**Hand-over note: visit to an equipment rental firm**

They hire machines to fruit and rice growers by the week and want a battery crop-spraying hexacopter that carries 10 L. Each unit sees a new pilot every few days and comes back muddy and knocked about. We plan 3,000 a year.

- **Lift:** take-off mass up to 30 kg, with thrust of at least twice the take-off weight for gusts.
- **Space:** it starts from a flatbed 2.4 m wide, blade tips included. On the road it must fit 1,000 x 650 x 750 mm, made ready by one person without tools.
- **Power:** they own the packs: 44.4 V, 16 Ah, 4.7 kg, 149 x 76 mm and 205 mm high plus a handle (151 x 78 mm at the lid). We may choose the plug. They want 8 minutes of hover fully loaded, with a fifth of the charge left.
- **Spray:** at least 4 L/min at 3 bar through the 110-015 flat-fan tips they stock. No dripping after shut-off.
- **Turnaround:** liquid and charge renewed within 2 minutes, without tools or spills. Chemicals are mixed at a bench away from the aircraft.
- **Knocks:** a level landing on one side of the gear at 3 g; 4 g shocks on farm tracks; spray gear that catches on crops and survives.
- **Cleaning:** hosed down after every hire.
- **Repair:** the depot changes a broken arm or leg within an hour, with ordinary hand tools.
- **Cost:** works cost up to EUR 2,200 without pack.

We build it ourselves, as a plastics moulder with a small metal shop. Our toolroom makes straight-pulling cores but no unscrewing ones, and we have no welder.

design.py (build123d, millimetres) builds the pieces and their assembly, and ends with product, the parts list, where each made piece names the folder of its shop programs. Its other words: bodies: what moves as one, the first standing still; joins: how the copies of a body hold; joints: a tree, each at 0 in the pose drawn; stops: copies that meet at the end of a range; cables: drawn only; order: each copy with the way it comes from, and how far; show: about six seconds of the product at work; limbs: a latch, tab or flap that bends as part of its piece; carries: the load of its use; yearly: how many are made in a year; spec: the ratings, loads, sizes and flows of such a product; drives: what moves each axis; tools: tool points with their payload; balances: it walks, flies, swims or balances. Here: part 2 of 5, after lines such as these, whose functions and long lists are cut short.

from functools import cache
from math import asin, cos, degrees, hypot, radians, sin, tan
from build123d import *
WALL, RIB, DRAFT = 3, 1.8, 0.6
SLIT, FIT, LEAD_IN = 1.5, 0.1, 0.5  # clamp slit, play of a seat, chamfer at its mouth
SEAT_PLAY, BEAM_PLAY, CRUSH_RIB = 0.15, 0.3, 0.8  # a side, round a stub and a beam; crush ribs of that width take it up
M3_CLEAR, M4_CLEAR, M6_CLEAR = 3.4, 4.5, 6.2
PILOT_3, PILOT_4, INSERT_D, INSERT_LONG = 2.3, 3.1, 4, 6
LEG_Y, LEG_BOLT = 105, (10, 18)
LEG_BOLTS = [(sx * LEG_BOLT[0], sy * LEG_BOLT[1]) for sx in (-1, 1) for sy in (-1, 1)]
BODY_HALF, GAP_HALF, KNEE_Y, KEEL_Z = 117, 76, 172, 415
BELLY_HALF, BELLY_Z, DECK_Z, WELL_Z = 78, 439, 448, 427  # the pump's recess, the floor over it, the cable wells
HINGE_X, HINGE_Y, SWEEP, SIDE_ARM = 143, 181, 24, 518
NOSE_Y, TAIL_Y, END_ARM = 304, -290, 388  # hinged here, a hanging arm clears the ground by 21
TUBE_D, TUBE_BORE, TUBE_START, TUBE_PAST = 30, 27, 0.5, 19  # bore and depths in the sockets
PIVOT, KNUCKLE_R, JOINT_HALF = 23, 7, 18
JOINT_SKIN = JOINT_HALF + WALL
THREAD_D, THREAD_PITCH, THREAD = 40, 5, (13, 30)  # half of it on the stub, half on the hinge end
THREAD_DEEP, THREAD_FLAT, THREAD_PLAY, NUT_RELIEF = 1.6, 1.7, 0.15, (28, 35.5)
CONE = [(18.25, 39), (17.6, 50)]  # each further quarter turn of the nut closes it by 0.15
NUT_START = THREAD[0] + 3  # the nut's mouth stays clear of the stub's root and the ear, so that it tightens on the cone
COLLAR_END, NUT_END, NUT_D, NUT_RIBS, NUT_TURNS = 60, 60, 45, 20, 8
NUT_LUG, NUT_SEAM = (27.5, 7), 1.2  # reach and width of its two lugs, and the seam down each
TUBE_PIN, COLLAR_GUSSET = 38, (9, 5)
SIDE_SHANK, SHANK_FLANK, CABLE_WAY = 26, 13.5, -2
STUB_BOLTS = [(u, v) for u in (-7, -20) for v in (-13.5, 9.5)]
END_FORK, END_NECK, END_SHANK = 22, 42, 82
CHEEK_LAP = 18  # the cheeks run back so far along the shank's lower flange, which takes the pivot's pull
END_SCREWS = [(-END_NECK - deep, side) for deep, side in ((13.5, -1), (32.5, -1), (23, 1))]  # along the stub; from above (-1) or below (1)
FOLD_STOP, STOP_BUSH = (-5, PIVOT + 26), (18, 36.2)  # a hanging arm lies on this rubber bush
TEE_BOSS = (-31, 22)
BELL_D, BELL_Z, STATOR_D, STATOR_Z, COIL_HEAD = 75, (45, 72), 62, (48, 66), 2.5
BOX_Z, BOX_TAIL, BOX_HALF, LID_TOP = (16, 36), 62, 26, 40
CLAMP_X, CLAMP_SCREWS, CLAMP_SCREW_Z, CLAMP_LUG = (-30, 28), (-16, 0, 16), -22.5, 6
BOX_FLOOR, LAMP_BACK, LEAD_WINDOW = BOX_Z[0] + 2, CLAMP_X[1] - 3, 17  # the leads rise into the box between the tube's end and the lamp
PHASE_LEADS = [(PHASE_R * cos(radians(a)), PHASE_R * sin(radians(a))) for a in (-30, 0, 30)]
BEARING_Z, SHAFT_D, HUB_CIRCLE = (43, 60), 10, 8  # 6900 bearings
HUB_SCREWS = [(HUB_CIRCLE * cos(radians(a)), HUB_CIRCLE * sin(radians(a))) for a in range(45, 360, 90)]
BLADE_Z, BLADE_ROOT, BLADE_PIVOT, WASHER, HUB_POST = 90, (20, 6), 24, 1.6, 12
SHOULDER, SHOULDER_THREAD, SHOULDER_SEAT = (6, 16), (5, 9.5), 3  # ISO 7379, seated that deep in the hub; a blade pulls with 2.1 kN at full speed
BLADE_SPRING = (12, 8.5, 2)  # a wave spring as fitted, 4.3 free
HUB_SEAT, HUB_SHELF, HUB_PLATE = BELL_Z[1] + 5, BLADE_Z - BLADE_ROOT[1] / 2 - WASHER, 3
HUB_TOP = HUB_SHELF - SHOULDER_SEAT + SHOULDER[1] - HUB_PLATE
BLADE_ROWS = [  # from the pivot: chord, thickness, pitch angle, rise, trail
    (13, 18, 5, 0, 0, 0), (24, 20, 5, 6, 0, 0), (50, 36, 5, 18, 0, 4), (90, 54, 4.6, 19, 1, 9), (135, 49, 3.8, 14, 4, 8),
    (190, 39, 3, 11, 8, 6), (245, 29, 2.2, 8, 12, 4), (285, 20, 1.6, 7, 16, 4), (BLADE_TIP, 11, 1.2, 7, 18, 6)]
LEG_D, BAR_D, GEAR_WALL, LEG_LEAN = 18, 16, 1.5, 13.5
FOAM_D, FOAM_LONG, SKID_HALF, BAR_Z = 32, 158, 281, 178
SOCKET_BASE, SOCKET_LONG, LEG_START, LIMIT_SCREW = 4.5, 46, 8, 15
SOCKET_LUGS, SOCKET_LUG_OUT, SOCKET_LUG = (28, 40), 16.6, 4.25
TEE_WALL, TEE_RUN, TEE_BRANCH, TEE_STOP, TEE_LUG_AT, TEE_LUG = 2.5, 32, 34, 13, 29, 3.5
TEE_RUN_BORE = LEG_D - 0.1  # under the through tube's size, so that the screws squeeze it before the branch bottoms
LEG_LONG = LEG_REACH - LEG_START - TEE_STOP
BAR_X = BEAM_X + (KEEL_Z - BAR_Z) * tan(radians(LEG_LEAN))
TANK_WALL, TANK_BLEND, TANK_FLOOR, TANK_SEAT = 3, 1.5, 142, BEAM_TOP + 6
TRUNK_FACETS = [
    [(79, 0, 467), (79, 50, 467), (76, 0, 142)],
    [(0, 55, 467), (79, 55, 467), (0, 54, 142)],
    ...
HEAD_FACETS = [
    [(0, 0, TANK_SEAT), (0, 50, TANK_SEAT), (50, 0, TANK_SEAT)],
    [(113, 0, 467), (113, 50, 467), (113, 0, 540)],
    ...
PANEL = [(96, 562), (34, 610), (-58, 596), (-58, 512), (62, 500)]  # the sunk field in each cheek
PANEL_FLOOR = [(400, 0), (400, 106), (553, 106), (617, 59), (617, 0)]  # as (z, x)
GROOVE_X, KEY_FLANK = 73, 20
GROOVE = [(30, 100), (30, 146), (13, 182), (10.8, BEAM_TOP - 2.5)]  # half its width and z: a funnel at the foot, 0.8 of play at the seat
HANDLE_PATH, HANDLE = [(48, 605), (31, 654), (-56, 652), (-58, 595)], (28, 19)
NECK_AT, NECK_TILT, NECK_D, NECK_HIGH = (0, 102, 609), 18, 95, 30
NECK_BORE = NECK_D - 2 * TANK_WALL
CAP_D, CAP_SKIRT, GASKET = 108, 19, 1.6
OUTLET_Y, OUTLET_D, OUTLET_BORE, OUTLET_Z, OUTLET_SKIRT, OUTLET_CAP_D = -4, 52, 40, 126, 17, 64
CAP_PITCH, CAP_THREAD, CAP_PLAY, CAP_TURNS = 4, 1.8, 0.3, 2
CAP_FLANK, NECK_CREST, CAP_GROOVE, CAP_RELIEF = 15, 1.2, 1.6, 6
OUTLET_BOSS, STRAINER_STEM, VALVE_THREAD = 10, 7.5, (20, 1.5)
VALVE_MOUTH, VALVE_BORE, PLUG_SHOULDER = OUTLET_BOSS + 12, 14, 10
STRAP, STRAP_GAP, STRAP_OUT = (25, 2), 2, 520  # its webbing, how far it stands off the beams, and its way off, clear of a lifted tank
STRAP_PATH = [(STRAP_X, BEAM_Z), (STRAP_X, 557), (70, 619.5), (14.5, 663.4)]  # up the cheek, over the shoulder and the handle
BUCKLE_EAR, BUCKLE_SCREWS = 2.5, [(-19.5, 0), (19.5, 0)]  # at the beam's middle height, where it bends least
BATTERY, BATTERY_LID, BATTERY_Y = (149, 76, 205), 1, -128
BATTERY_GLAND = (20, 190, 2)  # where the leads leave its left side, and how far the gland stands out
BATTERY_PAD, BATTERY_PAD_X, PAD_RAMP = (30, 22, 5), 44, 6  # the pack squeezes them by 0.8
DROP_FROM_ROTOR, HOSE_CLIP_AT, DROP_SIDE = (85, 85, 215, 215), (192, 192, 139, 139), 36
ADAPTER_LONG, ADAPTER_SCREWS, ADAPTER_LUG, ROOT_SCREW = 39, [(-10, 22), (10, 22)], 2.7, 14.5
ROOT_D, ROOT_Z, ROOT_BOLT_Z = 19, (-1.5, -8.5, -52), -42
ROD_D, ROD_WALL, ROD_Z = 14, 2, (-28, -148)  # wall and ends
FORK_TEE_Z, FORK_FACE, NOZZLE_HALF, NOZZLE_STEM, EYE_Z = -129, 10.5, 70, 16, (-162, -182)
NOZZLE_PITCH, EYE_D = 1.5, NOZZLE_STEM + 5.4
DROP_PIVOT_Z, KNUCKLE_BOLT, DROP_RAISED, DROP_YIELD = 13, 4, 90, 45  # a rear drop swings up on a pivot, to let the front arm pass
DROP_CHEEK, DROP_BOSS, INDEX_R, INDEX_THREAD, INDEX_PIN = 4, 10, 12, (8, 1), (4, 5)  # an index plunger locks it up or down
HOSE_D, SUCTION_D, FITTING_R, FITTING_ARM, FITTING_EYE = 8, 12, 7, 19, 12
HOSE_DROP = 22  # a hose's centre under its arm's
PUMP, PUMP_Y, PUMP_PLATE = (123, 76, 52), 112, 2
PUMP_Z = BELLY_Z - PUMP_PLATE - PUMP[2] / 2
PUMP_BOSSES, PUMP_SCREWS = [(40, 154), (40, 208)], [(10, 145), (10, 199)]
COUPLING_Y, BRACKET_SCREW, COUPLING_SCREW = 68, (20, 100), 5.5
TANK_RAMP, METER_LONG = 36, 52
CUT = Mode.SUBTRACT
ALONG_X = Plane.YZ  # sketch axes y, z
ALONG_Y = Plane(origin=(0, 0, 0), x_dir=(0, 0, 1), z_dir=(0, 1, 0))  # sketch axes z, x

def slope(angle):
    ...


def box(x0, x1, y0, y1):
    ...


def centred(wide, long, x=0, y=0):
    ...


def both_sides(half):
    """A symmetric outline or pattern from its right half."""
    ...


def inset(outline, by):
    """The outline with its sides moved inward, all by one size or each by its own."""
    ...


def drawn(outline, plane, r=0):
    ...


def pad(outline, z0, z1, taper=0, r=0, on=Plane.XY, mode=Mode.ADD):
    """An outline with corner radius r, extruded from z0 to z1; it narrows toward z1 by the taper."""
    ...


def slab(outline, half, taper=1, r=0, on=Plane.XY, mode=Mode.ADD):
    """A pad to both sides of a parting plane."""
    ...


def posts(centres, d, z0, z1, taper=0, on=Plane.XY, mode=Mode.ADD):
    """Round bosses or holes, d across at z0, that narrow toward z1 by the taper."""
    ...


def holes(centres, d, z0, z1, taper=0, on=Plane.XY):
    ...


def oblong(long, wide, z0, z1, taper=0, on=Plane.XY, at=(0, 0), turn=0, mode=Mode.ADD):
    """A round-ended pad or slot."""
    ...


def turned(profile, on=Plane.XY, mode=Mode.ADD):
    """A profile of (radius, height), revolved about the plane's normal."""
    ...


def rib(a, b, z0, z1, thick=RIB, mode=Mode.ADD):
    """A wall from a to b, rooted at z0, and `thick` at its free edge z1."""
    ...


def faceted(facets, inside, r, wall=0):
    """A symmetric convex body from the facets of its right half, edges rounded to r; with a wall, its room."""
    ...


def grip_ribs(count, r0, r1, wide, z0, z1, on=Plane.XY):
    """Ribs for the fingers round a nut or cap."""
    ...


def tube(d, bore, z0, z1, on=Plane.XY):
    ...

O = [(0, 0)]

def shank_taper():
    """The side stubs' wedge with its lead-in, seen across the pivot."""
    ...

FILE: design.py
def make_battery_pad():
    """Foam under a slick film, with a ramp above and below."""
    wide, high, thick = BATTERY_PAD
    with BuildPart() as foam:
        pad(both_sides([(high / 2, 0), (high / 2, 1), (high / 2 - PAD_RAMP, thick)]), -wide / 2, wide / 2, on=ALONG_X)
    return foam.part


def make_battery():
    wide, deep, high = BATTERY
    with BuildPart() as battery:
        pad(centred(wide, deep), 0, high, r=6)
        pad(inset(centred(wide, deep), -BATTERY_LID), high - 30, high, r=6 + BATTERY_LID)
        chamfer(battery.edges().group_by(Axis.Z)[0], 4)
        chamfer(battery.edges().group_by(Axis.Z)[-1], 2)
        with BuildSketch(Plane.XZ):
            with BuildLine():
                ThreePointArc((-58, high - 1), (0, high + 28), (58, high - 1))
                ThreePointArc((-47, high - 1), (0, high + 21), (47, high - 1))
                Line((-58, high - 1), (-47, high - 1))
                Line((58, high - 1), (47, high - 1))
            make_face()
        extrude(amount=11, both=True)
        posts([(0, high - 15)], 10, -wide / 2, -wide / 2 - BATTERY_LID - 0.6, on=ALONG_X)  # power button
        flank = -wide / 2 - BATTERY_LID
        holes([(y, high - 15) for y in range(-26, -10, 5)], 2.5, flank, flank + 0.6, on=ALONG_X)  # charge lamps
        oblong(20, 11, flank, flank - BATTERY_GLAND[2], 10, on=ALONG_X, at=BATTERY_GLAND[:2])
        holes(both_sides([(wide / 2 - 7, side * (deep / 2 - 7)) for side in (1, -1)]), 5, high, high - 2)  # the lid's screw wells
    return battery.part


# ---------------------------------------------------------------- folding joints
def thread_turn(foot, tip, pitch, flat, flank):
    """One right-handed turn about z, from radius foot to a flat at radius tip."""
    half = flat / 2 + abs(foot - tip) * slope(flank)
    with BuildPart() as turn:
        with BuildLine():
            Helix(pitch, pitch, foot)
        with BuildSketch(Plane.XZ):
            Polygon((foot, -half), (foot, half), (tip, flat / 2), (tip, -flat / 2), align=None)
        sweep(is_frenet=True)
    return Rot(Z=20) * turn.part


def helical_groove(crest, root, start, turns, pitch=THREAD_PITCH, flat=THREAD_FLAT, flank=30):
    """Cuts a thread's groove."""
    groove = thread_turn(crest + (0.3 if crest > root else -0.3), root, pitch, flat, flank)
    for turn in range(turns):
        add(Pos(Z=start + turn * pitch) * groove, mode=CUT)


@cache
def lock_barrel():
    """Thread and cone that the stub and the hinge end make up between them."""
    crest, root, bore = THREAD_D / 2, JOINT_HALF - 0.3, TUBE_D / 2 + 0.05
    with BuildPart() as barrel:
        turned([(bore, 0), (root, 0), (root, THREAD[0] - 1.5), (crest, THREAD[0]), (crest, THREAD[1]), (CONE[0][0], THREAD[1] + 2), *CONE,
                (CONE[1][0] - 0.2, COLLAR_END), (bore + LEAD_IN, COLLAR_END), (bore, COLLAR_END - LEAD_IN)])
        helical_groove(crest, crest - THREAD_DEEP, THREAD[0] - 4, 5)
    return ALONG_X.location * barrel.part


def trough_side(start, tip, seam):
    """The stub's side of the barrel's seam; its cut corner leaves the hinge end a gusset at its collar."""
    return [(start, seam), (tip - COLLAR_GUSSET[0], seam), (tip, seam - COLLAR_GUSSET[1]), (tip, -30), (start, -30)]


def stub_barrel():
    """The stub's share of the barrel: a trough for the tube."""
    with BuildPart() as half:
        add(lock_barrel())
        pad(trough_side(0, CONE[1][1], -FIT), -30, 30, mode=Mode.INTERSECT)
    return half.part


def cored_shank(outline, taper, start, end, way):
    """A stub's shank: walls round a middle web, and a tunnel for the harness and its plug."""
    slab(outline, JOINT_HALF, DRAFT)
    pad(taper, -30, 30, on=ALONG_Y, mode=Mode.INTERSECT)
    for side in (1, -1):
        pad(inset(outline, 2.8), side * JOINT_HALF, side * 1.25, 1, mode=CUT)
    oblong(24, 20, start + 1, end - 1, on=ALONG_X, at=(way, 0), turn=90)


def crush_rib(half_at, x0, x1, across, on):
    """A pair of narrow ribs that stand proud of a shank's wedge by its play; half_at(x) is the wedge."""
    edge = [(x0, half_at(x0) - 0.5), *((x, half_at(x) + SEAT_PLAY) for x in (x0 + 3, x1))]
    outline = [*edge, *((x, -half) for x, half in edge[::-1])]
    pad(outline if on == Plane.XY else [p[::-1] for p in outline], across - CRUSH_RIB / 2, across + CRUSH_RIB / 2, on=on)


def opening(x0, x1, half, floor):
    """A pocket in a stub that opens toward the pivot; its sizes hold level with the trough's bottom."""
    pad(inset(box(-half, half, x0, x1), -(floor + TUBE_D / 2) * slope(DRAFT)), floor, 70, -DRAFT, on=ALONG_Y)


@cache
def stub_trough(half):
    """The room that the tube and the hinge end swing into."""
    with BuildPart() as keep:
        posts(O, TUBE_D + FIT, -2, 80, on=ALONG_X)
        pad(box(-2, 80, -FIT, 80), -30, 30)
    with BuildPart() as trough:
        opening(-0.1, 70, half, -16)
        add(keep.part, mode=Mode.INTERSECT)
    return trough.part


def make_side_stub():
    with BuildPart() as buttress:  # the trough is square where the arm's moment is greatest, and blends into the thread
        slab(box(-1, THREAD[0] - 0.5, -JOINT_HALF, 1), JOINT_HALF + 1, DRAFT)
        turned([(0, -1), (28, -1), (28, 6), (19, THREAD[0] + 0.5), (0, THREAD[0] + 0.5)], ALONG_X, Mode.INTERSECT)
    with BuildPart() as stub:
        cored_shank(box(-SIDE_SHANK, 0.3, -JOINT_HALF, SHANK_FLANK), shank_taper(), -SIDE_SHANK, 0, CABLE_WAY)
        for u, v in STUB_BOLTS:
            slab(centred(9, 7.4, u + 0.5, v), JOINT_HALF, 1, 2)
        add(buttress.part)
        pad(shank_taper(), -30, 30, on=ALONG_Y, mode=Mode.INTERSECT)
        for y, reach in ((1.2 - JOINT_HALF, 8), (SHANK_FLANK - 1.2, -1)):
            crush_rib(lambda x: JOINT_HALF - FIT + x * slope(DRAFT), 1 - SIDE_SHANK, reach, y, ALONG_Y)
        for side in (1, -1):  # the buttress's corners are cored
            pad(box(-3.5, 11, -14.8, -12.4), side * (JOINT_HALF + 1), side * 11.5, 1, mode=CUT)
        add(stub_trough(JOINT_SKIN), mode=CUT)
        add(stub_barrel())
        oblong(19, 15, -SIDE_SHANK, 0, DRAFT, on=ALONG_X, at=(CABLE_WAY, 0), turn=90, mode=CUT)
        for side in (1, -1):
            holes(STUB_BOLTS, 3.1, 0, side * JOINT_HALF, -1)
    return stub.part


@cache
def end_stub_fork():
    """The end stub's trough, the gap between its cheeks, and the well in which the harness bends."""
    back, gap = 0.5 - END_FORK, JOINT_HALF - 0.5
    with BuildPart() as room:
        add(stub_trough(gap))
        opening(back, -3, 15, -15)
        opening(back + 2, -9, gap, -9)
        opening(-4, 1, 10, -10)
        opening(back, 70, gap, PIVOT - KNUCKLE_R - 0.7)
        opening(-END_NECK + 1, 0, gap, JOINT_HALF + 0.5)
    return room.part


def make_end_stub():
    def half_at(x):
        return JOINT_HALF + (x + END_NECK) * slope(DRAFT)

    u, v = FOLD_STOP
    cheek = [(-END_FORK, -12), (-7, -12), (9, 16), (9, PIVOT + 9), (u + 6, v + 7), (u - 6, v + 7), (-END_FORK, 17)]
    tail, flange = -END_FORK - CHEEK_LAP, JOINT_HALF - 2.5
    lap = [(tail, flange), (-14, flange), (-14, 36), (tail, JOINT_HALF + 1.5)]
    wedge = both_sides([(half_at(x), x) for x in (-END_SHANK, -END_FORK)])
    with BuildPart() as stub:
        cored_shank([(x, y) for y, x in wedge], wedge, -END_SHANK, -END_FORK, 0)
        for u, side in END_SCREWS:
            posts([(0, u)], 8, side * 8, side * (JOINT_HALF - 1), on=ALONG_Y)
        for across, plane in ((0, Plane.XY), (JOINT_HALF - 1.6, ALONG_Y), (1.6 - JOINT_HALF, ALONG_Y)):
            crush_rib(half_at, 1 - END_SHANK, -END_NECK, across, plane)
        slab(box(-END_FORK - 1, 0.3, 0.3 - JOINT_HALF, 17), JOINT_HALF - 0.2, DRAFT)
        for side in (1, -1):
            pad(cheek, side * (JOINT_HALF - 1), side * JOINT_SKIN, 1, 5)
        slab(lap, JOINT_SKIN)
        add(end_stub_fork(), mode=CUT)
        add(stub_barrel())
        oblong(20, 16, -END_SHANK, -END_FORK + 2, DRAFT, on=ALONG_X, turn=90, mode=CUT)
        holes([(0, PIVOT), FOLD_STOP], M6_CLEAR, -30, 30)
        for u, side in END_SCREWS:
            holes([(0, u)], INSERT_D, side * (JOINT_HALF + 1), side * 8.5, on=ALONG_Y)
    return stub.part


@cache
def moulded_hinge_end():
    half, tip = JOINT_HALF - 0.25, CONE[1][1]
    with BuildPart() as knuckle:
        slab([(-KNUCKLE_R, PIVOT + KNUCKLE_R), (-KNUCKLE_R, PIVOT), (-6, PIVOT - 3.4), (-3.4, PIVOT - 6), (1, PIVOT - 6.8), (1, 6), (5.4, 6),
              (5.4, PIVOT - 5), (KNUCKLE_R, PIVOT - 2), (KNUCKLE_R, PIVOT + 3), (3, PIVOT + KNUCKLE_R)], half, DRAFT)
        slab([(3, 14), (11, 14), (11, 19), (5, PIVOT + 3), (3, PIVOT + 3)], 2)
        holes(O, TUBE_D + 1, 0, 12, on=ALONG_X)
        for side in (1, -1):
            holes([(0, PIVOT)], M6_CLEAR - 1, 0, side * half, -1)
    with BuildPart() as hinge:
        add(lock_barrel())
        pad(trough_side(-1, tip + 1, FIT), -30, 30, mode=CUT)
        pad([(y, z) for z, y in both_sides([((TUBE_D + FIT) / 2 - y * slope(DRAFT), y) for y in (FIT, -10)])], 0, tip + 1, on=ALONG_X, mode=CUT)
        slab(box(-1, TUBE_START, -30, 30), 20, -DRAFT, mode=CUT)
        add(knuckle.part)
        holes([(0, TUBE_PIN)], 3 + FIT, 0, 20, on=ALONG_Y)
    return hinge.part


def make_hinge_end():
    with BuildPart() as hinge:
        add(moulded_hinge_end())
        holes([(0, PIVOT)], M6_CLEAR, -JOINT_HALF, JOINT_HALF)
    return hinge.part


NUT_CREST, NUT_ROOT = THREAD_D / 2 - THREAD_DEEP + THREAD_PLAY, THREAD_D / 2 + THREAD_PLAY


def moulded_sleeve_nut():
    """Along z; its cone squeezes both halves of the barrel onto the tube."""
    (r0, z0), (r1, z1) = CONE
    seat_z = NUT_RELIEF[1] + 1
    with BuildPart() as sleeve:
        turned([(NUT_CREST + 1, NUT_START), (NUT_D / 2 + 0.4, NUT_START), (NUT_D / 2, 37), (20.6, 44), (20.1, NUT_END - 1), (19.3, NUT_END),
                (r1 - 0.14, NUT_END), (r1, z1), (r0 + (r1 - r0) * (seat_z - z0) / (z1 - z0), seat_z), (NUT_CREST - 0.12, NUT_RELIEF[1]),
                (NUT_CREST + 0.22, NUT_START + 1)])
        grip_ribs(NUT_RIBS, NUT_D / 2 - 1.5, NUT_D / 2 + 1.3, 3.4, NUT_START, 36)
        reach, wide = NUT_LUG
        for side in (1, -1):
            pad(box(side * (NUT_D / 2 - 1.5), side * reach, -wide / 2, wide / 2), NUT_START, 36, DRAFT)
            pad(box(side * (NUT_D / 2 + 0.6), side * (reach + 1), -NUT_SEAM / 2, NUT_SEAM / 2), NUT_START, 36, -DRAFT, mode=CUT)
    return sleeve.part


def make_sleeve_nut():
    with BuildPart() as sleeve:
        add(moulded_sleeve_nut())
        holes(O, 2 * NUT_ROOT + 0.2, *NUT_RELIEF)
        helical_groove(NUT_CREST, NUT_ROOT, THREAD[0] - 4 - THREAD_PITCH / 2, 5)
    return sleeve.part


def arm_tube(long):
    with BuildPart() as arm:
        tube(TUBE_D, TUBE_BORE, TUBE_START, long + TUBE_PAST, ALONG_X)
        holes([(0, TUBE_PIN)], 3 + FIT, 0, 20, on=ALONG_Y)
    return arm.part


def make_side_arm_tube():
    return arm_tube(SIDE_ARM)


def make_end_arm_tube():
    return arm_tube(END_ARM)


# ---------------------------------------------------------------- landing gear
LEG_AXIS = Plane(origin=(0, 0, 0), x_dir=(cos(radians(LEG_LEAN)), 0, sin(radians(LEG_LEAN))), z_dir=(sin(radians(LEG_LEAN)), 0, -cos(radians(LEG_LEAN))))
LEG_SIDE = Plane(origin=(0, 0, 0), x_dir=LEG_AXIS.z_dir, z_dir=(0, -1, 0))  # sketch axes: down the leg, outboard
LIMIT_AXIS = Plane(LEG_AXIS.z_dir * LIMIT_SCREW, z_dir=LEG_AXIS.x_dir)
LIMIT_SEAT = LEG_D / 2 + 4.5


@cache
def leg_socket_bore(reach=SOCKET_LONG + 1):
    r = LEG_D / 2 + FIT
    with BuildPart() as bore:
        turned([(0, 3), (r - 2.5, 3), (r - 2, LEG_START), (r, LEG_START), (r, SOCKET_LONG - LEAD_IN), (r + LEAD_IN, SOCKET_LONG), (r + LEAD_IN, reach), (0, reach)], LEG_AXIS)
        pad(box(0, 25, 0.1 - SLIT / 2, SLIT / 2 - 0.1), LIMIT_SCREW + 5.5, reach, -DRAFT, on=LEG_AXIS)
    return bore.part


@cache
def leg_socket_slots():
    """The bolt holes, drawn along the leg as short slots."""
    with BuildPart() as slots:
        for x, y in LEG_BOLTS:  # no side core runs square to the top face
            oblong(5.3, 4.3, -4, 3.5, on=Plane((x, y, -SOCKET_BASE / 2), LEG_AXIS.x_dir, LEG_AXIS.z_dir))
    return slots.part


def make_leg_socket():
    """The middle of its top face is the origin; +x is outboard."""
    with BuildPart() as socket:
        slab(box(-SOCKET_BASE - (LEG_BOLT[1] - 2) * slope(DRAFT), 1, -16, 16), 24, DRAFT, on=ALONG_Y)
        posts(O, LEG_D + 2 * WALL, -3, SOCKET_LONG, on=LEG_AXIS)
        for side in (1, -1):  # gussets fore and aft
            loft([drawn(box(1, long, -thick, thick), LEG_SIDE.offset(side * y)) for y, long, thick in ((10, 28, 1.4), (22, 3.5, 1.1))], ruled=True)
        slab([(-2, -15.5), (-SOCKET_BASE - 0.5, -15.5), (-26, -5), (-2, -5)], 1.2, on=ALONG_Y)  # and inboard
        split(bisect_by=Plane.XY, keep=Keep.BOTTOM)
        for along in (SOCKET_LUGS[0] - 6, sum(SOCKET_LUGS) / 2):  # webs beside the clamp screws
            for side in (1, -1):
                loft([drawn(box(along - thick, along + thick, 2, out), LEG_SIDE.offset(side * y)) for y, out, thick in ((0, 19, 0.7), (10, 5, 0.55))], ruled=True)
        for along in SOCKET_LUGS:
            slab(box(along - 5.2, along + 5.2, 5, SOCKET_LUG_OUT + 5.2), SOCKET_LUG, r=4.8, on=LEG_SIDE)
        add([leg_socket_bore(), leg_socket_slots()], mode=CUT)
        posts(O, 2 * INSERT_D, LEG_D / 2 + 1, LIMIT_SEAT, on=LIMIT_AXIS)
        holes(O, INSERT_D, 0, LIMIT_SEAT, on=LIMIT_AXIS)
        holes([(along, SOCKET_LUG_OUT) for along in SOCKET_LUGS], M4_CLEAR, -6, 6, on=LEG_SIDE)
    return socket.part


def tee_lugs(branch_d):
    """A gear tee's clamp screws, as (z, x)."""
    return [(side * (branch_d / 2 + TEE_WALL + 3.6), TEE_LUG_AT) for side in (1, -1)]


def run_axis(lean):
    return Plane(origin=(0, 0, 0), x_dir=(0, 1, 0), z_dir=(sin(radians(lean)), 0, cos(radians(lean))))


@cache
def tee_run_bore(lean):
    r, end = TEE_RUN_BORE / 2, TEE_RUN / 2
    with BuildPart() as bore:
        turned([(0, -end), (r + LEAD_IN, -end), (r, LEAD_IN - end), (r, end - LEAD_IN), (r + LEAD_IN, end), (0, end)], run_axis(lean))
        for side in (1, -1) if lean else ():  # reliefs let two straight cores draw a slanted bore
            relief = [(-1, -1), (end + 1, -1), (end + 1, 1 + end * slope(lean)), (-1, 1)]
            slab([(side * z, side * x) for z, x in relief], r + 0.1, 0, on=ALONG_Y)
    return bore.part


@cache
def tee_branch_bore(branch_d, reach=TEE_BRANCH + 1):
    b = branch_d / 2 + FIT
    with BuildPart() as bore:
        turned([(0, 0), (b - 2.3, 0), (b - 2, TEE_STOP), (b, TEE_STOP), (b, TEE_BRANCH - LEAD_IN), (b + LEAD_IN, TEE_BRANCH), (b + LEAD_IN, reach), (0, reach)], ALONG_X)
        pad(centred(SLIT - 0.4, 60), 0, reach, -DRAFT, on=ALONG_X)
    return bore.part


def gear_tee(branch_d, lean):
    """Wraps a through tube and a branch along +x; two screws close its slit on both."""
    reach = tee_lugs(branch_d)[0][0] + 4.4
    with BuildPart() as tee:
        posts(O, LEG_D + 2 * TEE_WALL + 0.6, -TEE_RUN / 2, TEE_RUN / 2, on=run_axis(lean))
        posts(O, branch_d + 2 * TEE_WALL, 0, TEE_BRANCH, on=ALONG_X)
        slab(centred(2 * reach, 9, 0, TEE_LUG_AT), TEE_LUG, r=4, on=ALONG_Y)
        add([tee_run_bore(lean), tee_branch_bore(branch_d)], mode=CUT)
        holes(tee_lugs(branch_d), M3_CLEAR, -5, 5, on=ALONG_Y)
    return tee.part


def make_crossbar_tee():
    return gear_tee(BAR_D, LEG_LEAN)


def make_foot_tee():
    with BuildPart() as tee:
        add(gear_tee(LEG_D, 0))
        posts(O, 2 * INSERT_D + 0.3, LEG_D / 2 + 1, LIMIT_SEAT, 2, on=ALONG_Y)
        holes(O, INSERT_D, 0, LIMIT_SEAT, on=ALONG_Y)
    return tee.part


def make_leg():
    with BuildPart() as leg:
        tube(LEG_D, LEG_D - 2 * GEAR_WALL, 0, LEG_LONG)
        holes([(0, LIMIT_SCREW - LEG_START)], M3_CLEAR, 0, LEG_D, on=ALONG_X)  # the limit screw's end is a pin in this hole
    return leg.part


def make_crossbar():
    with BuildPart() as bar:
        tube(BAR_D, BAR_D - 2 * GEAR_WALL, TEE_STOP - BAR_X, BAR_X - TEE_STOP)
    return bar.part


def make_skid():
    with BuildPart() as skid:
        tube(LEG_D, LEG_D - 2 * GEAR_WALL, -SKID_HALF, SKID_HALF)
        holes([(0, -LEG_Y), (0, LEG_Y)], M3_CLEAR, 0, LEG_D, on=ALONG_X)
    return skid.part


FOAM_BORE = LEG_D - 1


def make_skid_sleeve():
    with BuildPart() as sleeve:
        tube(FOAM_D, FOAM_BORE, -FOAM_LONG, 0)
    return sleeve.part


def make_skid_plug():
    with BuildPart() as plug:
        r = LEG_D / 2 - GEAR_WALL + 0.3
        turned([(0, -12), (r - 1, -12), (r, -11), (r, 0), (15, 0), (15, 7), (0, 7)])
        fillet(plug.edges().filter_by(GeomType.CIRCLE).sort_by(Axis.Z)[-1], 6)
    return plug.part


# ---------------------------------------------------------------- tank
NECK = Plane(NECK_AT, x_dir=(1, 0, 0), z_dir=(0, sin(radians(NECK_TILT)), cos(radians(NECK_TILT))))
CAP_AT = NECK.offset(NECK_HIGH + GASKET).location

OUTLET_AT = Pos(0, OUTLET_Y, OUTLET_Z - GASKET) * Rot(X=180)
CAP_THREAD_START = -CAP_RELIEF - CAP_TURNS * CAP_PITCH


def neck_thread(d):
    """The trapezoidal thread on a neck, in its cap's coordinates."""
    foot, crest, start = d / 2 - 0.5, d / 2 + CAP_THREAD, CAP_THREAD_START
    half = NECK_CREST / 2 + (crest - foot) * slope(CAP_FLANK)
    with BuildPart() as ridge:
        with BuildLine():
            Helix(CAP_PITCH, CAP_TURNS * CAP_PITCH, d / 2, center=(0, 0, start))
        with BuildSketch(Plane.XZ):
            Polygon((foot, start - half), (foot, start + half), (crest, start + NECK_CREST / 2), (crest, start - NECK_CREST / 2), align=None)
        sweep(is_frenet=True)
    return Rot(Z=20) * ridge.part


@cache
def tank_body(wall=0):
    """The tank as blown, before its mouths are opened; with a wall, its room."""
    with BuildPart() as fields:
        grown = wall / cos(radians(35))
        pad(inset(PANEL, 30 - grown), 70, 116, -35, 3 + grown, on=ALONG_X)
        pad(inset(PANEL_FLOOR, wall), -150, 150, 0, 9 - wall, on=ALONG_Y, mode=CUT)
        fillet(fields.edges(Select.NEW), TANK_BLEND + wall)
        pad(inset(both_sides(GROOVE), -wall * slope(45 - KEY_FLANK / 2)), GROOVE_X - wall, 79.5 - wall, -KEY_FLANK, on=ALONG_X)  # for a locator
        mirror(about=Plane.YZ)
    with BuildPart() as handle:
        with BuildLine(Plane.YZ) as path:
            FilletPolyline(*HANDLE_PATH, radius=16)
        with BuildSketch(Plane(path.wire() @ 0, x_dir=(1, 0, 0), z_dir=path.wire() % 0)):
            RectangleRounded(HANDLE[0] - 2 * wall, HANDLE[1] - 2 * wall, 8 - wall)
        sweep()
    necks = [NECK.location * ring(NECK_D - 2 * wall, 0, -8, NECK_HIGH - wall), Pos(Y=OUTLET_Y) * ring(OUTLET_D - 2 * wall, 0, OUTLET_Z + wall, TANK_FLOOR + 10)]
    with BuildPart() as tank:
        add(faceted(TRUNK_FACETS, (0, 0, 300), 14, wall))
        for body in (faceted(HEAD_FACETS, (0, 0, 540), 9, wall), handle.part, *necks):
            add(body)
            fillet(tank.edges(Select.NEW), TANK_BLEND + wall)
        add(fields.part, mode=CUT)
        for at, d in () if wall else ((CAP_AT, NECK_D), (OUTLET_AT, OUTLET_D)):
            add(at * neck_thread(d))
    return tank.part


def make_tank():
    with BuildPart() as tank:
        add(tank_body())
        add(tank_body(TANK_WALL), mode=CUT)
        holes(O, NECK_BORE, NECK_HIGH - 5, NECK_HIGH, on=NECK)
        holes([(0, OUTLET_Y)], OUTLET_BORE, OUTLET_Z, OUTLET_Z + TANK_WALL)
    return tank.part


def cap_radii(neck_d):
    """Crest and root of a cap's thread."""
    return neck_d / 2 + CAP_PLAY, neck_d / 2 + CAP_THREAD + CAP_PLAY


def screw_cap(neck_d, outside, skirt, ribs):
    """A cap as moulded: its inner face is z = 0, skirt downward."""
    crest, r = cap_radii(neck_d)
    turned([(0, 0), (crest - 0.1, 0), (crest + 0.1, 1.8 - skirt), (r + 0.1, -skirt), (r + 2.2, -skirt), (r + 1.9, 1.5), (r + 0.4, 3), (0, 3)])
    grip_ribs(ribs, r + 1, outside / 2, 3, -skirt, 1)


def cap_thread(neck_d):
    """Relief and thread; the gasket holds the thread's upper flank against the neck's."""
    crest, root = cap_radii(neck_d)
    lift = (CAP_GROOVE - NECK_CREST) / 2 + CAP_PLAY * slope(CAP_FLANK) - 0.03
    holes(O, 2 * root + 0.2, -GASKET, -CAP_RELIEF)
    helical_groove(crest, root, CAP_THREAD_START + lift - 2 * CAP_PITCH, CAP_TURNS + 3, CAP_PITCH, CAP_GROOVE, CAP_FLANK)


def moulded_filler_cap():
    with BuildPart() as cap:
        screw_cap(NECK_D, CAP_D, CAP_SKIRT, 24)
        holes(O, 12, 0, 3)
    return cap.part


def make_filler_cap():
    with BuildPart() as cap:
        add(moulded_filler_cap())
        cap_thread(NECK_D)
    return cap.part


def make_breather():
    with BuildPart() as vent:
        turned([(1, -4), (5.5, -4), (7, -1), (6.15, 0), (6.15, 3), (13, 3), (12, 8), (1, 9)])
    return vent.part


def moulded_outlet_cap():
    d, pitch = VALVE_THREAD
    with BuildPart() as cap:
        screw_cap(OUTLET_D, OUTLET_CAP_D, OUTLET_SKIRT, 12)
        posts(O, d + 6.5, 3, OUTLET_BOSS, 1)
        holes(O, d - pitch - 0.3, OUTLET_BOSS, 0, 1)
    return cap.part


def make_outlet_cap():
    with BuildPart() as cap:
        add(moulded_outlet_cap())
        cap_thread(OUTLET_D)
        holes(O, VALVE_THREAD[0], 0, OUTLET_BOSS)
    return cap.part


FILLER_GASKET, OUTLET_GASKET = (NECK_D + 0.8, NECK_D - 9), (OUTLET_D + 0.8, OUTLET_D - 7)


def gasket(outside, bore):
    """2 mm sheet, which the cap squeezes by a fifth."""
    with BuildPart() as ring:
        tube(outside, bore, -2, 0)
    return ring.part


def make_filler_gasket():
    return gasket(*FILLER_GASKET)


def make_outlet_gasket():
    return gasket(*OUTLET_GASKET)


def make_tank_strap():
    """As it lies over the tank, with its ends in the buckles."""
    wide, thick = STRAP
    inside = both_sides(STRAP_PATH)
    with BuildPart() as strap:
        pad([*inset(inside, [-thick] * 7 + [0]), *inside[::-1]], -wide / 2, wide / 2, on=Plane.XZ)
    return strap.part


def make_strap_buckle():
    """On a beam's outer face (x = 0), without its sprung catch; the strap's end stands on z = 0."""
    wide, thick = STRAP
    with BuildPart() as buckle:
        pad(centred(48, 12), 0, BUCKLE_EAR, r=4, on=ALONG_X)
        pad(centred(wide + 6, 30, 0, 2), 0, 7, r=2, on=ALONG_X)
        oblong(16, 8, 6, 8, on=ALONG_X, at=(0, 8))  # release button
        pad(inset(box(STRAP_GAP, STRAP_GAP + thick, -wide / 2, wide / 2), -0.3), 0, 20, mode=CUT)  # with play for mud
        holes(BUCKLE_SCREWS, M3_CLEAR, 0, BUCKLE_EAR, on=ALONG_X)
    return buckle.part


def make_strainer():
    with BuildPart() as strainer:
        turned([(4.5, STRAINER_STEM), (6, STRAINER_STEM), (6, 0), (15, 0), (13, -26), (0, -26), (0, -25), (12, -25), (13.8, -1.5), (4.5, -1.5)])
        for plane in (ALONG_X, Plane.XZ):  # windows, without their mesh
            pad(box(-5, 5, -22, -3), -20, 20, on=plane, mode=CUT)
    return strainer.part


# ---------------------------------------------------------------- spray system
def make_outlet_valve():
    """The tank's half of a dry-break coupling, in the outlet cap's coordinates; it shuts as the plug is drawn."""
    r = VALVE_THREAD[0] / 2
    with BuildPart() as valve:  # without its sprung poppet and O-rings
        turned([(6, 0), (r - LEAD_IN, 0), (r, LEAD_IN), (r, OUTLET_BOSS), (11.5, OUTLET_BOSS), (11.5, VALVE_MOUTH), (VALVE_BORE / 2 + 1, VALVE_MOUTH),
                (VALVE_BORE / 2, VALVE_MOUTH - 1), (VALVE_BORE / 2, OUTLET_BOSS), (4.5, OUTLET_BOSS), (4.5, STRAINER_STEM + 1), (6, STRAINER_STEM + 1)])
        with BuildSketch(Plane.XY.offset(OUTLET_BOSS)):
            RegularPolygon(12, 6, major_radius=False)
            Circle(r, mode=CUT)
        extrude(amount=5)
        pad(box(10, 16, -6, 6), VALVE_MOUTH - 6, VALVE_MOUTH, r=2)  # thumb latch
    return valve.part


def elbow_body(shoulder, stem_d, stem):
    """A push-in elbow: stem along +z, hose port along +x, corner at the origin."""
    r, top = stem_d / 2, shoulder + stem
    with BuildPart() as elbow:
        turned([(0, -9), (9, -9), (9, shoulder), (r, shoulder), (r, top - LEAD_IN), (r - LEAD_IN, top), (0, top)])
        turned([(0, 0), (8, 0), (8, 8), (9.5, 10), (9.5, 20), (8, 20), (8, 23), (0, 23)], ALONG_X)
        holes(O, 9, -4.6, top)
        turned([(0, 0), (4.4, 0), (4.4, 12), (6.1, 12), (6.1, 23), (0, 23)], ALONG_X, CUT)
    return elbow.part


def make_elbow():
    return elbow_body(11, SUCTION_D, 8)  # an O-ring in the shoulder seals the thread


def make_hose_plug():
    return elbow_body(PLUG_SHOULDER, VALVE_BORE + 0.03, 11)  # the hose's half of the dry-break coupling, without its poppet


def make_flow_meter():
    """A turbine meter whose stem goes up into the coupling; z = 0 is its shoulder."""
    with BuildPart() as meter:
        turned([(0, 14), (5.5, 14), (SUCTION_D / 2 + 0.02, 13.5), (SUCTION_D / 2 + 0.02, 0), (8, 0), (8, 14 - METER_LONG), (9.5, 13 - METER_LONG),
                (9.5, 3 - METER_LONG), (8, 3 - METER_LONG), (8, -METER_LONG), (0, -METER_LONG)])
        posts([(-20, 0)], 30, -9, 14, on=ALONG_Y)
        holes(O, 9, -METER_LONG, 14)
        holes(O, SUCTION_D + 0.2, -METER_LONG, 11 - METER_LONG)
    return meter.part


def make_hose_tee():
    """Push-in tee: run along x, branch along +y, mounting eye behind the branch."""
    port = [(0, 0), (5.5, 0), (5.5, 6), (6.8, 8), (6.8, FITTING_ARM - 3), (5.5, FITTING_ARM - 3), (6.5, FITTING_ARM), (0, FITTING_ARM)]
    bore = [(0, -2), (2.8, -2), (2.8, 9), (HOSE_D / 2 + 0.02, 9), (HOSE_D / 2 + 0.02, FITTING_ARM), (0, FITTING_ARM)]
    ways = [Plane(origin=(0, 0, 0), x_dir=(0, 0, 1), z_dir=way) for way in ((1, 0, 0), (-1, 0, 0), (0, 1, 0))]
    with BuildPart() as tee:
        pad(box(-5.8, 5.8, -FITTING_EYE - 5, 5.8), -FITTING_R, FITTING_R, r=3)
        for way in ways:
            turned(port, way)
        for way in ways:
            turned(bore, way, CUT)
        pad(centred(6, 6), -3, 3, mode=CUT)
        holes([(0, -FITTING_EYE)], 4.2, -FITTING_R, FITTING_R)
    return tee.part


def make_hose_saddle():
    """A P-clip about its screw, with the hose along x."""
    r = HOSE_D / 2 + 1.5
    with BuildPart() as saddle:
        pad(box(-4.5, 4.5, -4.5, FITTING_EYE), 0, 1.5)
        posts([(FITTING_EYE, r)], 2 * r, -4.5, 4.5, on=ALONG_X)
        holes([(FITTING_EYE, r)], HOSE_D + FIT, -5, 5, on=ALONG_X)
        holes(O, 4.2, 0, 1.5)
    return saddle.part


FRONT_TEE_BOSS = (Pos(-HINGE_X, HINGE_Y) * Rot(Z=180 - SWEEP) * Pos(*TEE_BOSS)).position
PORT_Y, PORT_Z = FRONT_TEE_BOSS.Y - FITTING_EYE, KEEL_Z - FITTING_R


def make_pump():
    """Diaphragm head, eccentric housing and motor along +y, about the motor's axis."""
    long, wide, high = PUMP
    port = [(PORT_Y - PUMP_Y, PORT_Z - PUMP_Z)]
    with BuildPart() as pump:
        pad(centred(high, high), 0, 44, r=9, on=ALONG_Y)
        turned([(0, 44), (22, 44), (22, 60), (24.5, 60), (24.5, long - 3), (21.5, long), (0, long)], ALONG_Y)
        pad(box(-16, 16, 40, 96), 14, high / 2)
        posts(port, 18, -wide / 2 + 10, wide / 2, on=ALONG_X)
        posts(port, HOSE_D + 0.05, 0, -wide / 2, on=ALONG_X)  # both ports with their hose adapters
        holes(port, 5, -wide / 2, wide / 2, on=ALONG_X)
        holes(port, SUCTION_D, wide / 2 - 10, wide / 2, on=ALONG_X)
        turned([(0, 40), (13, 40), (13, 56), (4.03, 56), (4.03, 66), (15, 66), (15, 104), (4.03, 104), (4.03, 113), (0, 113)], ALONG_Y, CUT)
        holes([(0, 50)], 3, 0, -high)  # weep hole behind the diaphragm
        holes([(x, y - PUMP_Y) for x, y in both_sides(PUMP_SCREWS)], 4, high / 2, high / 2 - 8)
    return pump.part


def make_pump_rotor():
    with BuildPart() as rotor:
        turned([(0, 44), (4, 44), (4, 66.1), (14.5, 66.1), (14.5, 103.9), (4, 103.9), (4, 112), (0, 112)], ALONG_Y)
        posts([(1.5, 0)], 20, 44, 52, on=ALONG_Y)  # the eccentric that rocks the diaphragm
    return rotor.part


def make_pump_mount():
    with BuildPart() as mount:
        pad(both_sides([(18, 137), (47, 146), (47, 215)]), 0, PUMP_PLATE, r=4)
        holes(both_sides(PUMP_BOSSES) + both_sides(PUMP_SCREWS), M4_CLEAR, 0, PUMP_PLATE)
        for y in (159, 172, 185):
            oblong(50, 6, 0, PUMP_PLATE, at=(0, y), mode=CUT)
    return mount.part


def make_coupling_bracket():
    """Top face at z = 0, about the coupling's axis."""
    x, y = BRACKET_SCREW[0], BRACKET_SCREW[1] - COUPLING_Y
    outline = both_sides([(12, -10.5), (x + 8, 14), (x + 8, y + 8)])
    with BuildPart() as bracket:
        pad(outline, 0, -8, 1, 6)
        pad(inset(outline, [2.5, 2.5, 2.5, 2.5, 2.5, -4]), -8, -WALL, 1, 3, mode=CUT)
        loft([drawn(box(-half, half, y0, y1), Plane.XY.offset(z)) for z, half, y0, y1 in ((0, 1.4, -10.5, 8), (TANK_RAMP, 1, 6.4, 7.6))], ruled=True)  # a ramp leads the tank's foot past
        holes(both_sides([(x, y)]), M4_CLEAR, 0, -WALL)
        holes(both_sides([(COUPLING_SCREW, 0)]), M3_CLEAR, 0, -WALL)
    return bracket.part


COUPLING_LONG = 52


def make_coupling():
    """Quick coupling: the flow meter plugs in from below, the pump's hose leaves toward +x."""
    side = PORT_Z - (BELLY_Z - WALL)
    with BuildPart() as coupling:
        turned([(0, 0), (9.5, 0), (9.5, -39), (10.5, -40), (10.5, 3 - COUPLING_LONG), (8, -COUPLING_LONG), (0, -COUPLING_LONG)])
        posts([(0, side)], 17, 0, 12, on=ALONG_X)
        holes(O, SUCTION_D, -COUPLING_LONG, side + 7)
        holes([(0, side)], SUCTION_D + 0.2, 0, 12, on=ALONG_X)
        holes(both_sides([(COUPLING_SCREW, 0)]), 3, 0, -7)
    return coupling.part


def arm_ring(long, wall):
    r, end = TUBE_D / 2 + FIT, long / 2
    posts(O, TUBE_D + 2 * wall, -end, end, on=ALONG_X)
    turned([(0, -end), (r + LEAD_IN, -end), (r, LEAD_IN - end), (r, end - LEAD_IN), (r + LEAD_IN, end), (0, end)], ALONG_X, CUT)


def make_drop_adapter():
    """A slit collar on the arm, with a shelf toward -y for the drop."""
    end = ADAPTER_LONG / 2
    bosses = both_sides([(ROOT_SCREW, -DROP_SIDE)])
    with BuildPart() as adapter:
        pad(box(-end, end, -DROP_SIDE - 11, -8), ROOT_Z[0], -ROOT_Z[0], r=5)
        slab(box(2 - end, end - 2, 8, 27), ADAPTER_LUG, r=4)
        posts(bosses, 7, 0, 12, 1)
        for x, y in bosses:
            rib((x, y), (x, -10), 0, 10, 2)
        arm_ring(ADAPTER_LONG, 2.75)
        pad(box(-end, end, 0, 30), -SLIT / 2, SLIT / 2, mode=CUT)
        holes(ADAPTER_SCREWS, M3_CLEAR, -5, 5)
        holes(bosses, PILOT_3 - 0.2, -2, 12, -1)
    return adapter.part


DROP_PIVOT, DROP_INDEX = (-DROP_SIDE, DROP_PIVOT_Z), (-DROP_SIDE, DROP_PIVOT_Z + INDEX_R)


def moulded_folding_adapter():
    """A slit collar with a cheek, on whose face x = 0 the knuckle turns; the cheek's lower and outer edges stop it."""
    end, under = ADAPTER_LONG / 2, -ROOT_Z[0]
    out = under - DROP_PIVOT_Z
    cheek = [(y - DROP_SIDE, z) for y, z in ((22, under), (0, under), (-8, 5.2), (out, DROP_PIVOT_Z), (out, 24), (-4, 30), (4, 30), (28, 14))]
    with BuildPart() as adapter:
        pad(cheek, 0, -DROP_CHEEK, DRAFT, on=ALONG_X)
        posts([DROP_PIVOT], 11, 0, -DROP_BOSS, DRAFT, ALONG_X)
        posts([DROP_INDEX], 14.5, 0, -DROP_BOSS, DRAFT, ALONG_X)
        lug = ADAPTER_LUG + (ADAPTER_SCREWS[1][0] - 2.5) * slope(DRAFT)
        slab(box(8, 27, -lug, lug), end - 2, DRAFT, on=ALONG_X)
        for side in (1, -1):
            posts(O, TUBE_D + 5.8, 0, side * end, DRAFT, ALONG_X)
            r = TUBE_D / 2 + end * slope(DRAFT)
            turned([(0, 0), (TUBE_D / 2, 0), (r, side * (end - LEAD_IN)), (r + LEAD_IN, side * end), (0, side * end)], ALONG_X, CUT)
            pad(box(0, 30, 0.1 - SLIT / 2, SLIT / 2 - 0.1), 0, side * end, -DRAFT, on=ALONG_X, mode=CUT)
        holes(ADAPTER_SCREWS, M3_CLEAR, -5, 5)
        holes([DROP_PIVOT], KNUCKLE_BOLT - 0.2, -DROP_BOSS, 0, 1, ALONG_X)
        holes([DROP_INDEX], INDEX_THREAD[0] - 1.3, -DROP_BOSS, 0, 1, ALONG_X)
    return adapter.part


def make_folding_adapter():
    with BuildPart() as adapter:
        add(moulded_folding_adapter())
        holes([DROP_INDEX], INDEX_THREAD[0], -DROP_BOSS, 0, on=ALONG_X)
        holes([DROP_PIVOT], KNUCKLE_BOLT + FIT, -DROP_BOSS, 0, on=ALONG_X)
    return adapter.part


KNUCKLE_HOLES = [((0, DROP_PIVOT_Z), KNUCKLE_BOLT + FIT), *((at, INDEX_PIN[0] + 0.2) for at in ((0, DROP_PIVOT_Z + INDEX_R), (-INDEX_R, DROP_PIVOT_Z)))]


def moulded_drop_knuckle():
    """A shelf for the drop's root, and a tongue for the pivot and the index pin."""
    low, top = ROOT_Z[0], DROP_PIVOT_Z + INDEX_R + 5
    bosses = both_sides([(ROOT_SCREW, 0)])
    with BuildPart() as knuckle:
        pad(box(0.05, DROP_CHEEK + 0.2, -INDEX_R - 5, 6), low, top, DRAFT)
        pad([(-4, top), (-20, top - 16), (-20, top)], -1, 6, on=ALONG_X, mode=CUT)
        pad(centred(ADAPTER_LONG, 21), low, -low, r=6)
        posts(bosses, 7, 0, 8, 1)
        holes(bosses, PILOT_3 - 0.1, low, 8, -1)
    return knuckle.part


def make_drop_knuckle():
    with BuildPart() as knuckle:
        add(moulded_drop_knuckle())
        for at, d in KNUCKLE_HOLES:
            holes([at], d, -1, 6, on=ALONG_X)
    return knuckle.part


def make_plunger_body():
    """Along z from the face that its pin leaves."""
    with BuildPart() as body:
        posts(O, INDEX_THREAD[0], 0.2, DROP_BOSS)
        hexagon(10, DROP_BOSS, DROP_BOSS + 6)
        holes(O, INDEX_PIN[0] + 0.05, 0, DROP_BOSS + 6)
    return body.part


def make_plunger_pin():
    (d, stroke), knob = INDEX_PIN, DROP_BOSS + 6
    with BuildPart() as pin:
        turned([(0, -stroke), (d / 2 - LEAD_IN, -stroke), (d / 2, LEAD_IN - stroke), (d / 2, knob), (5, knob), (5, knob + 5), (8, knob + 8), (8, knob + 11), (6, knob + 12), (0, knob + 12)])
    return pin.part


def make_drop_root():
    """Silicone: it yields when the drop is struck."""
    top, under, end = ROOT_Z
    with BuildPart() as root:
        pad(centred(ADAPTER_LONG, 21), top, under, 1, 6)
        turned([(0, under), (ROOT_D / 2 + 0.5, under), (ROOT_D / 2, under - 4), (ROOT_D / 2, end), (0, end)])
        holes(O, ROD_D - 0.2, end, ROD_Z[0])
        holes(O, 8, top, ROD_Z[0], 1)
        holes(both_sides([(ROOT_SCREW, 0)]), 3.2, top, under)
        holes([(0, ROOT_BOLT_Z)], 3.2, -12, 12, on=ALONG_X)
    return root.part


ROD_PIN_Z = FORK_TEE_Z - FITTING_EYE


def make_drop_rod():
    with BuildPart() as rod:
        tube(ROD_D, ROD_D - 2 * ROD_WALL, ROD_Z[1], ROD_Z[0])
        holes([(0, ROOT_BOLT_Z)], 3.1, -10, 10, on=ALONG_X)
        holes([(ROD_PIN_Z, 0)], 4.2, -10, 10, on=ALONG_Y)
    return rod.part


FORK_TOP, FORK_SHOULDER, FORK_DEEP = -114, -134, 11
FORK_FALL = (FORK_SHOULDER - EYE_Z[0] + 4) / NOZZLE_HALF


def fork_limb(wall=0):
    """The fork's two sloping limbs; with a wall, the channel under them."""
    fall = FORK_FALL
    top, under = FORK_SHOULDER - wall, FORK_SHOULDER - FORK_DEEP - wall
    with BuildPart() as limb:
        loft([drawn([(-6.5 + wall, under - x * fall), (6.5 - wall, under - x * fall), (6 - wall, top - x * fall), (-6 + wall, top - x * fall)], ALONG_X.offset(x))
              for x in (0, NOZZLE_HALF)], ruled=True)
        mirror(about=Plane.YZ)
    return limb.part


FORK_EYES = both_sides([(NOZZLE_HALF, 0)])


@cache
def fork_channel():
    with BuildPart() as channel:
        pad(box(12, NOZZLE_HALF - EYE_D / 2 - 0.8, -10, 10), EYE_Z[1] - 5, FORK_TOP, 1)
        mirror(about=Plane.YZ)
        add(fork_limb(2.2), mode=Mode.INTERSECT)
    return channel.part


@cache
def moulded_drop_fork():
    foot = ROD_Z[1] - 2.5
    with BuildPart() as fork:
        add(fork_limb())
        add(fork_channel(), mode=CUT)
        posts(O, 20, foot, FORK_TOP, 1)
        posts(FORK_EYES, EYE_D, EYE_Z[1], EYE_Z[0], 1)
        pad(centred(8, 2 * FORK_FACE + FIT), foot, ROD_PIN_Z + 5, DRAFT)
        holes(O, ROD_D + FIT, ROD_Z[1], FORK_TOP, -DRAFT)
        holes(FORK_EYES, NOZZLE_STEM - NOZZLE_PITCH - 0.3, *EYE_Z, 1)
    return fork.part


def make_drop_fork():
    with BuildPart() as fork:
        add(moulded_drop_fork())
        holes(FORK_EYES, NOZZLE_STEM, *EYE_Z)
        holes([(ROD_PIN_Z, 0)], 4.2, -12, 12, on=ALONG_Y)
    return fork.part


def make_nozzle():
    """Body with its anti-drip valve toward +x; z = 0 is the shoulder under the fork's eye."""
    stem = EYE_Z[0] - EYE_Z[1]
    with BuildPart() as nozzle:
        turned([(0, stem + 2), (6.8, stem + 2), (6.8, stem), (NOZZLE_STEM / 2, stem), (NOZZLE_STEM / 2, 0), (10, 0), (10, -2.5), (6.5, -4), (6.5, -6),
                (9, -8), (9, -22), (7, -24), (7, -36), (0, -36)])
        turned([(0, 0), (7.5, 0), (7.5, 8), (11.5, 9), (11.5, 19), (6, 22), (5, 28), (0, 28)], ALONG_X.shift_origin((0, 0, -15)))
        holes(O, 4, -36, stem)
        holes(O, HOSE_D + 0.04, 6, stem + 2)
    return nozzle.part


def make_nozzle_cap():
    with BuildPart() as cap:
        turned([(0, -27), (10.5, -27), (10.5, -42), (6, -46), (4.5, -51), (0, -51)])
        pad(centred(4, 30), -30, -43, r=1.5)
        holes(O, 14, -27, -36)
        holes(O, 1.2, -36, -51)
        pad(centred(12, 1), -49, -51, mode=CUT)  # the slot that flattens the fan
    return cap.part


HOSE_CLIP_SCREW, HOSE_CLIP_LUG = 20.5, 4


def make_hose_clip():
    """A slit band on the arm, with an eye for the hose under it."""
    with BuildPart() as clip:
        posts([(0, -HOSE_DROP)], HOSE_D + 4.4, -4, 4, on=ALONG_X)
        pad(box(15, HOSE_CLIP_SCREW + 4, -HOSE_CLIP_LUG - 1.5, HOSE_CLIP_LUG), -4, 4, on=ALONG_X)
        arm_ring(8, 1.8)
        holes([(0, -HOSE_DROP)], HOSE_D + 0.4, -4, 4, on=ALONG_X)
        pad(box(0, 30, -SLIT / 2, SLIT / 2), -4, 4, on=ALONG_X, mode=CUT)
        holes([(0, HOSE_CLIP_SCREW)], 3.2, 0, 6)
        holes([(0, HOSE_CLIP_SCREW)], PILOT_3, 0, -6)
    return clip.part


# ---------------------------------------------------------------- drives and propellers
def controller_box(less, z0, z1, mode=Mode.ADD):
    posts(O, BELL_D - 4 - 2 * less, z0, z1, mode=mode)
    pad(inset(box(-BOX_TAIL, 0, -BOX_HALF, BOX_HALF), less), z0, z1, r=7 - less, mode=mode)


def make_drive_mount():
    """Slit tube clamp under the controller's box, which is potted round its leads."""
    x0, x1 = CLAMP_X
    with BuildPart() as mount:
        controller_box(0, *BOX_Z)
        chamfer(mount.edges().group_by(Axis.Z)[0], 2)
        posts(O, TUBE_D + 5, x0, x1, on=ALONG_X)
        for x in CLAMP_SCREWS:
            posts(O, TUBE_D + 8, x - 3, x + 3, on=ALONG_X)
        pad(box(x0 + 2, x1 - 2, -11, 11), 10, BOX_Z[0])
        pad(box(CLAMP_SCREW_Z - 4.5, -10, -24, 24), -CLAMP_LUG, CLAMP_LUG, r=3, on=ALONG_Y)
        holes(O, TUBE_D + 0.04, x0, TUBE_PAST, on=ALONG_X)
        holes(O, 22, TUBE_PAST, x1, on=ALONG_X)
        pad(box(x0, x1, -SLIT / 2, SLIT / 2), 0, -30, mode=CUT)
        controller_box(2, BOX_FLOOR, BOX_Z[1], CUT)
        pad(box(TUBE_PAST, LAMP_BACK, -LEAD_WINDOW / 2, LEAD_WINDOW / 2), 0, BOX_FLOOR, r=1.5, mode=CUT)
        holes([(CLAMP_SCREW_Z, x) for x in CLAMP_SCREWS], M3_CLEAR, 0, CLAMP_LUG, on=ALONG_Y)
        holes([(CLAMP_SCREW_Z, x) for x in CLAMP_SCREWS], 3, 0, -CLAMP_LUG, on=ALONG_Y)
    return mount.part


def make_motor_controller():
    floor = BOX_FLOOR
    with BuildPart() as board:
        pad(box(5 - BOX_TAIL, LAMP_BACK + 1, -21, 21), floor, floor + 2, r=3)
        with Locations((0, 0, floor + 3.2)):
            with GridLocations(13, 18, 3, 2):
                Box(10, 11, 2.4)  # the bridge's transistors
        pad(centred(9, 9, -27), floor + 2, floor + 3.5)
        posts([(y, floor + 7.5) for y in (-13.5, 0, 13.5)], 12.5, 7 - BOX_TAIL, -35, on=ALONG_X)  # link capacitors
    return board.part


def make_motor_base():
    """The box's lid, with the post that carries stator and bearings."""
    low, high = BEARING_Z
    with BuildPart() as base:
        controller_box(0, BOX_Z[1], LID_TOP)
        with Locations((-51, 0, LID_TOP + 1)):
            with GridLocations(1, 6, 1, 7):
                Box(17, 2, 2)  # cooling fins
        turned([(31, LID_TOP), (35, LID_TOP), (BELL_D / 2 - 0.5, BELL_Z[0] - 1), (33, BELL_Z[0] - 1)])
        posts(O, 27, LID_TOP, high + 6)
        turned([(0, BOX_Z[1]), (11, BOX_Z[1]), (11, low + 6), (9.5, low + 6), (9.5, high), (11, high), (11, high + 6), (0, high + 6)], mode=CUT)
        holes(PHASE_LEADS, 3, BOX_Z[1], LID_TOP)
    return base.part


def make_motor_stator():
    """62 x 18 stack, 24 wound teeth."""
    z0, z1 = STATOR_Z
    with BuildPart() as stator:
        with BuildSketch(Plane.XY.offset(z0)):
            Circle(20)
            with PolarLocations(STATOR_D / 2 - 6, 24):
                Rectangle(11.8, 2.6)
            with PolarLocations(STATOR_D / 2 - 0.8, 24):
                Rectangle(1.4, 6)
            Circle(13.5, mode=CUT)
        extrude(amount=z1 - z0)
        with Locations((0, 0, (z0 + z1) / 2)):
            with PolarLocations(25.2, 24):
                Box(8.6, 5, z1 - z0 + 2 * COIL_HEAD)  # coils, as blocks
    return stator.part


def make_motor_bearing():
    with BuildPart() as bearing:
        turned([(5, 0), (6.5, 0), (6.5, 0.5), (9.5, 0.5), (9.5, 0), (11, 0), (11, 6), (9.5, 6), (9.5, 5.5), (6.5, 5.5), (6.5, 6), (5, 6)])
    return bearing.part


def make_motor_rotor():
    """Bell with 28 magnets, and the shaft with its retaining ring."""
    z0, z1 = BELL_Z
    r, shaft, low = BELL_D / 2, SHAFT_D / 2 - 0.02, BEARING_Z[0] - 0.1
    with BuildPart() as rotor:
        turned([(0, low - 2), (6.4, low - 2), (6.4, low), (shaft, low), (shaft, z1 - 5.9), (6.4, z1 - 5.9), (6.4, z1 - 5.4), (13, z1 - 5.4), (16, z1 - 2),
                (r - 4, z1 - 2.5), (r - 2.5, z1 - 4), (r - 2.5, z0), (r, z0), (r, z1 - 7), (r - 0.6, z1 - 6.5), (r, z1 - 6), (r, z1 - 2), (r - 2, z1), (4, z1),
                (4, z1 + 2), (3.5, z1 + 2.5), (0, z1 + 2.5)])
        with Locations((0, 0, sum(STATOR_Z) / 2)):
            with PolarLocations(STATOR_D / 2 + 2.5, 28):
                Box(4, 5.6, STATOR_Z[1] - STATOR_Z[0])
        with BuildSketch(Plane.XY.offset(z1)):
            with PolarLocations(25, 8):
                SlotOverall(14, 6)  # cooling and draining windows
        extrude(amount=-3, mode=CUT)
        with Locations((0, 0, z1 - 4.2)):
            with PolarLocations(r - 2, 14):
                Box(7, 11, 2.4, mode=CUT)  # the fan's outlets
        holes(HUB_SCREWS, 3, z1, z1 - 6)
    return rotor.part


def make_lamp():
    x = CLAMP_X[1]
    with BuildPart() as lamp:
        turned([(0, LAMP_BACK), (10.85, LAMP_BACK), (10.85, x), (15.8, x), (15.8, x + 9), (13.5, x + 14), (8, x + 16.5), (0, x + 17)], ALONG_X)
        pad(box(x, x + 12, -5, 5), -10, CLAMP_SCREW_Z - 4.5, r=2)
    return lamp.part


BLADE_PINS = both_sides([(BLADE_PIVOT, 0)])


def make_propeller_hub():
    with BuildPart() as hub:
        posts(O, 2 * HUB_POST, BELL_Z[1], HUB_TOP)
        oblong(2 * BLADE_PIVOT + 21, 21, HUB_SHELF, BELL_Z[1] + 1, 8)
        holes(O, 8.05, BELL_Z[1], HUB_TOP)
        holes(HUB_SCREWS, M3_CLEAR, BELL_Z[1], HUB_SEAT)
        holes(HUB_SCREWS, 6, HUB_SEAT, HUB_TOP)
        holes(BLADE_PINS, SHOULDER_THREAD[0], BELL_Z[1], HUB_SHELF)
        holes(BLADE_PINS, SHOULDER[0] + 0.02, HUB_SHELF - SHOULDER_SEAT, HUB_SHELF)
    return hub.part


def make_hub_plate():
    with BuildPart() as plate:
        oblong(2 * BLADE_PIVOT + 21, 21, HUB_TOP, HUB_TOP + HUB_PLATE, 15)
        holes(BLADE_PINS, SHOULDER[0] + FIT, HUB_TOP, HUB_TOP + HUB_PLATE)
        holes(BLADE_PINS, BLADE_SPRING[0] + 0.3, HUB_TOP, BLADE_Z + BLADE_ROOT[1] / 2 + WASHER + BLADE_SPRING[2])
    return plate.part


def blade(sense):
    """About its pivot, along +x; sense 1 leads with its +y edge."""
    with BuildPart() as part:
        for x, chord, thick, pitch, rise, trail in BLADE_ROWS:
            camber = chord * pitch / 500
            upper = [(0.5, 0), (0.42, 0.36), (0.2, 0.5), (-0.15, 0.4), (-0.5, 0.08)]
            lower = [(s, -t) for s, t in upper]
            with BuildSketch(Plane(Pos(x, -sense * trail, rise) * Rot(X=sense * pitch) * ALONG_X.location)):
                with BuildLine():
                    skins = [Spline([(sense * s * chord, t * thick + camber * (1 - 4 * s * s)) for s, t in skin]) for skin in (upper, lower)]
                    Line(skins[0] @ 1, skins[1] @ 1)
                make_face()
        loft()
        wide, thick = BLADE_ROOT
        posts(O, wide, -thick / 2, thick / 2)
        pad(box(0, BLADE_ROWS[0][0] + 2, -wide / 2, wide / 2), -thick / 2, thick / 2)
        holes(O, SHOULDER[0] + FIT, -thick, thick)
    return part.part


def make_clockwise_blade():
    return blade(-1)


def make_anticlockwise_blade():
    return blade(1)
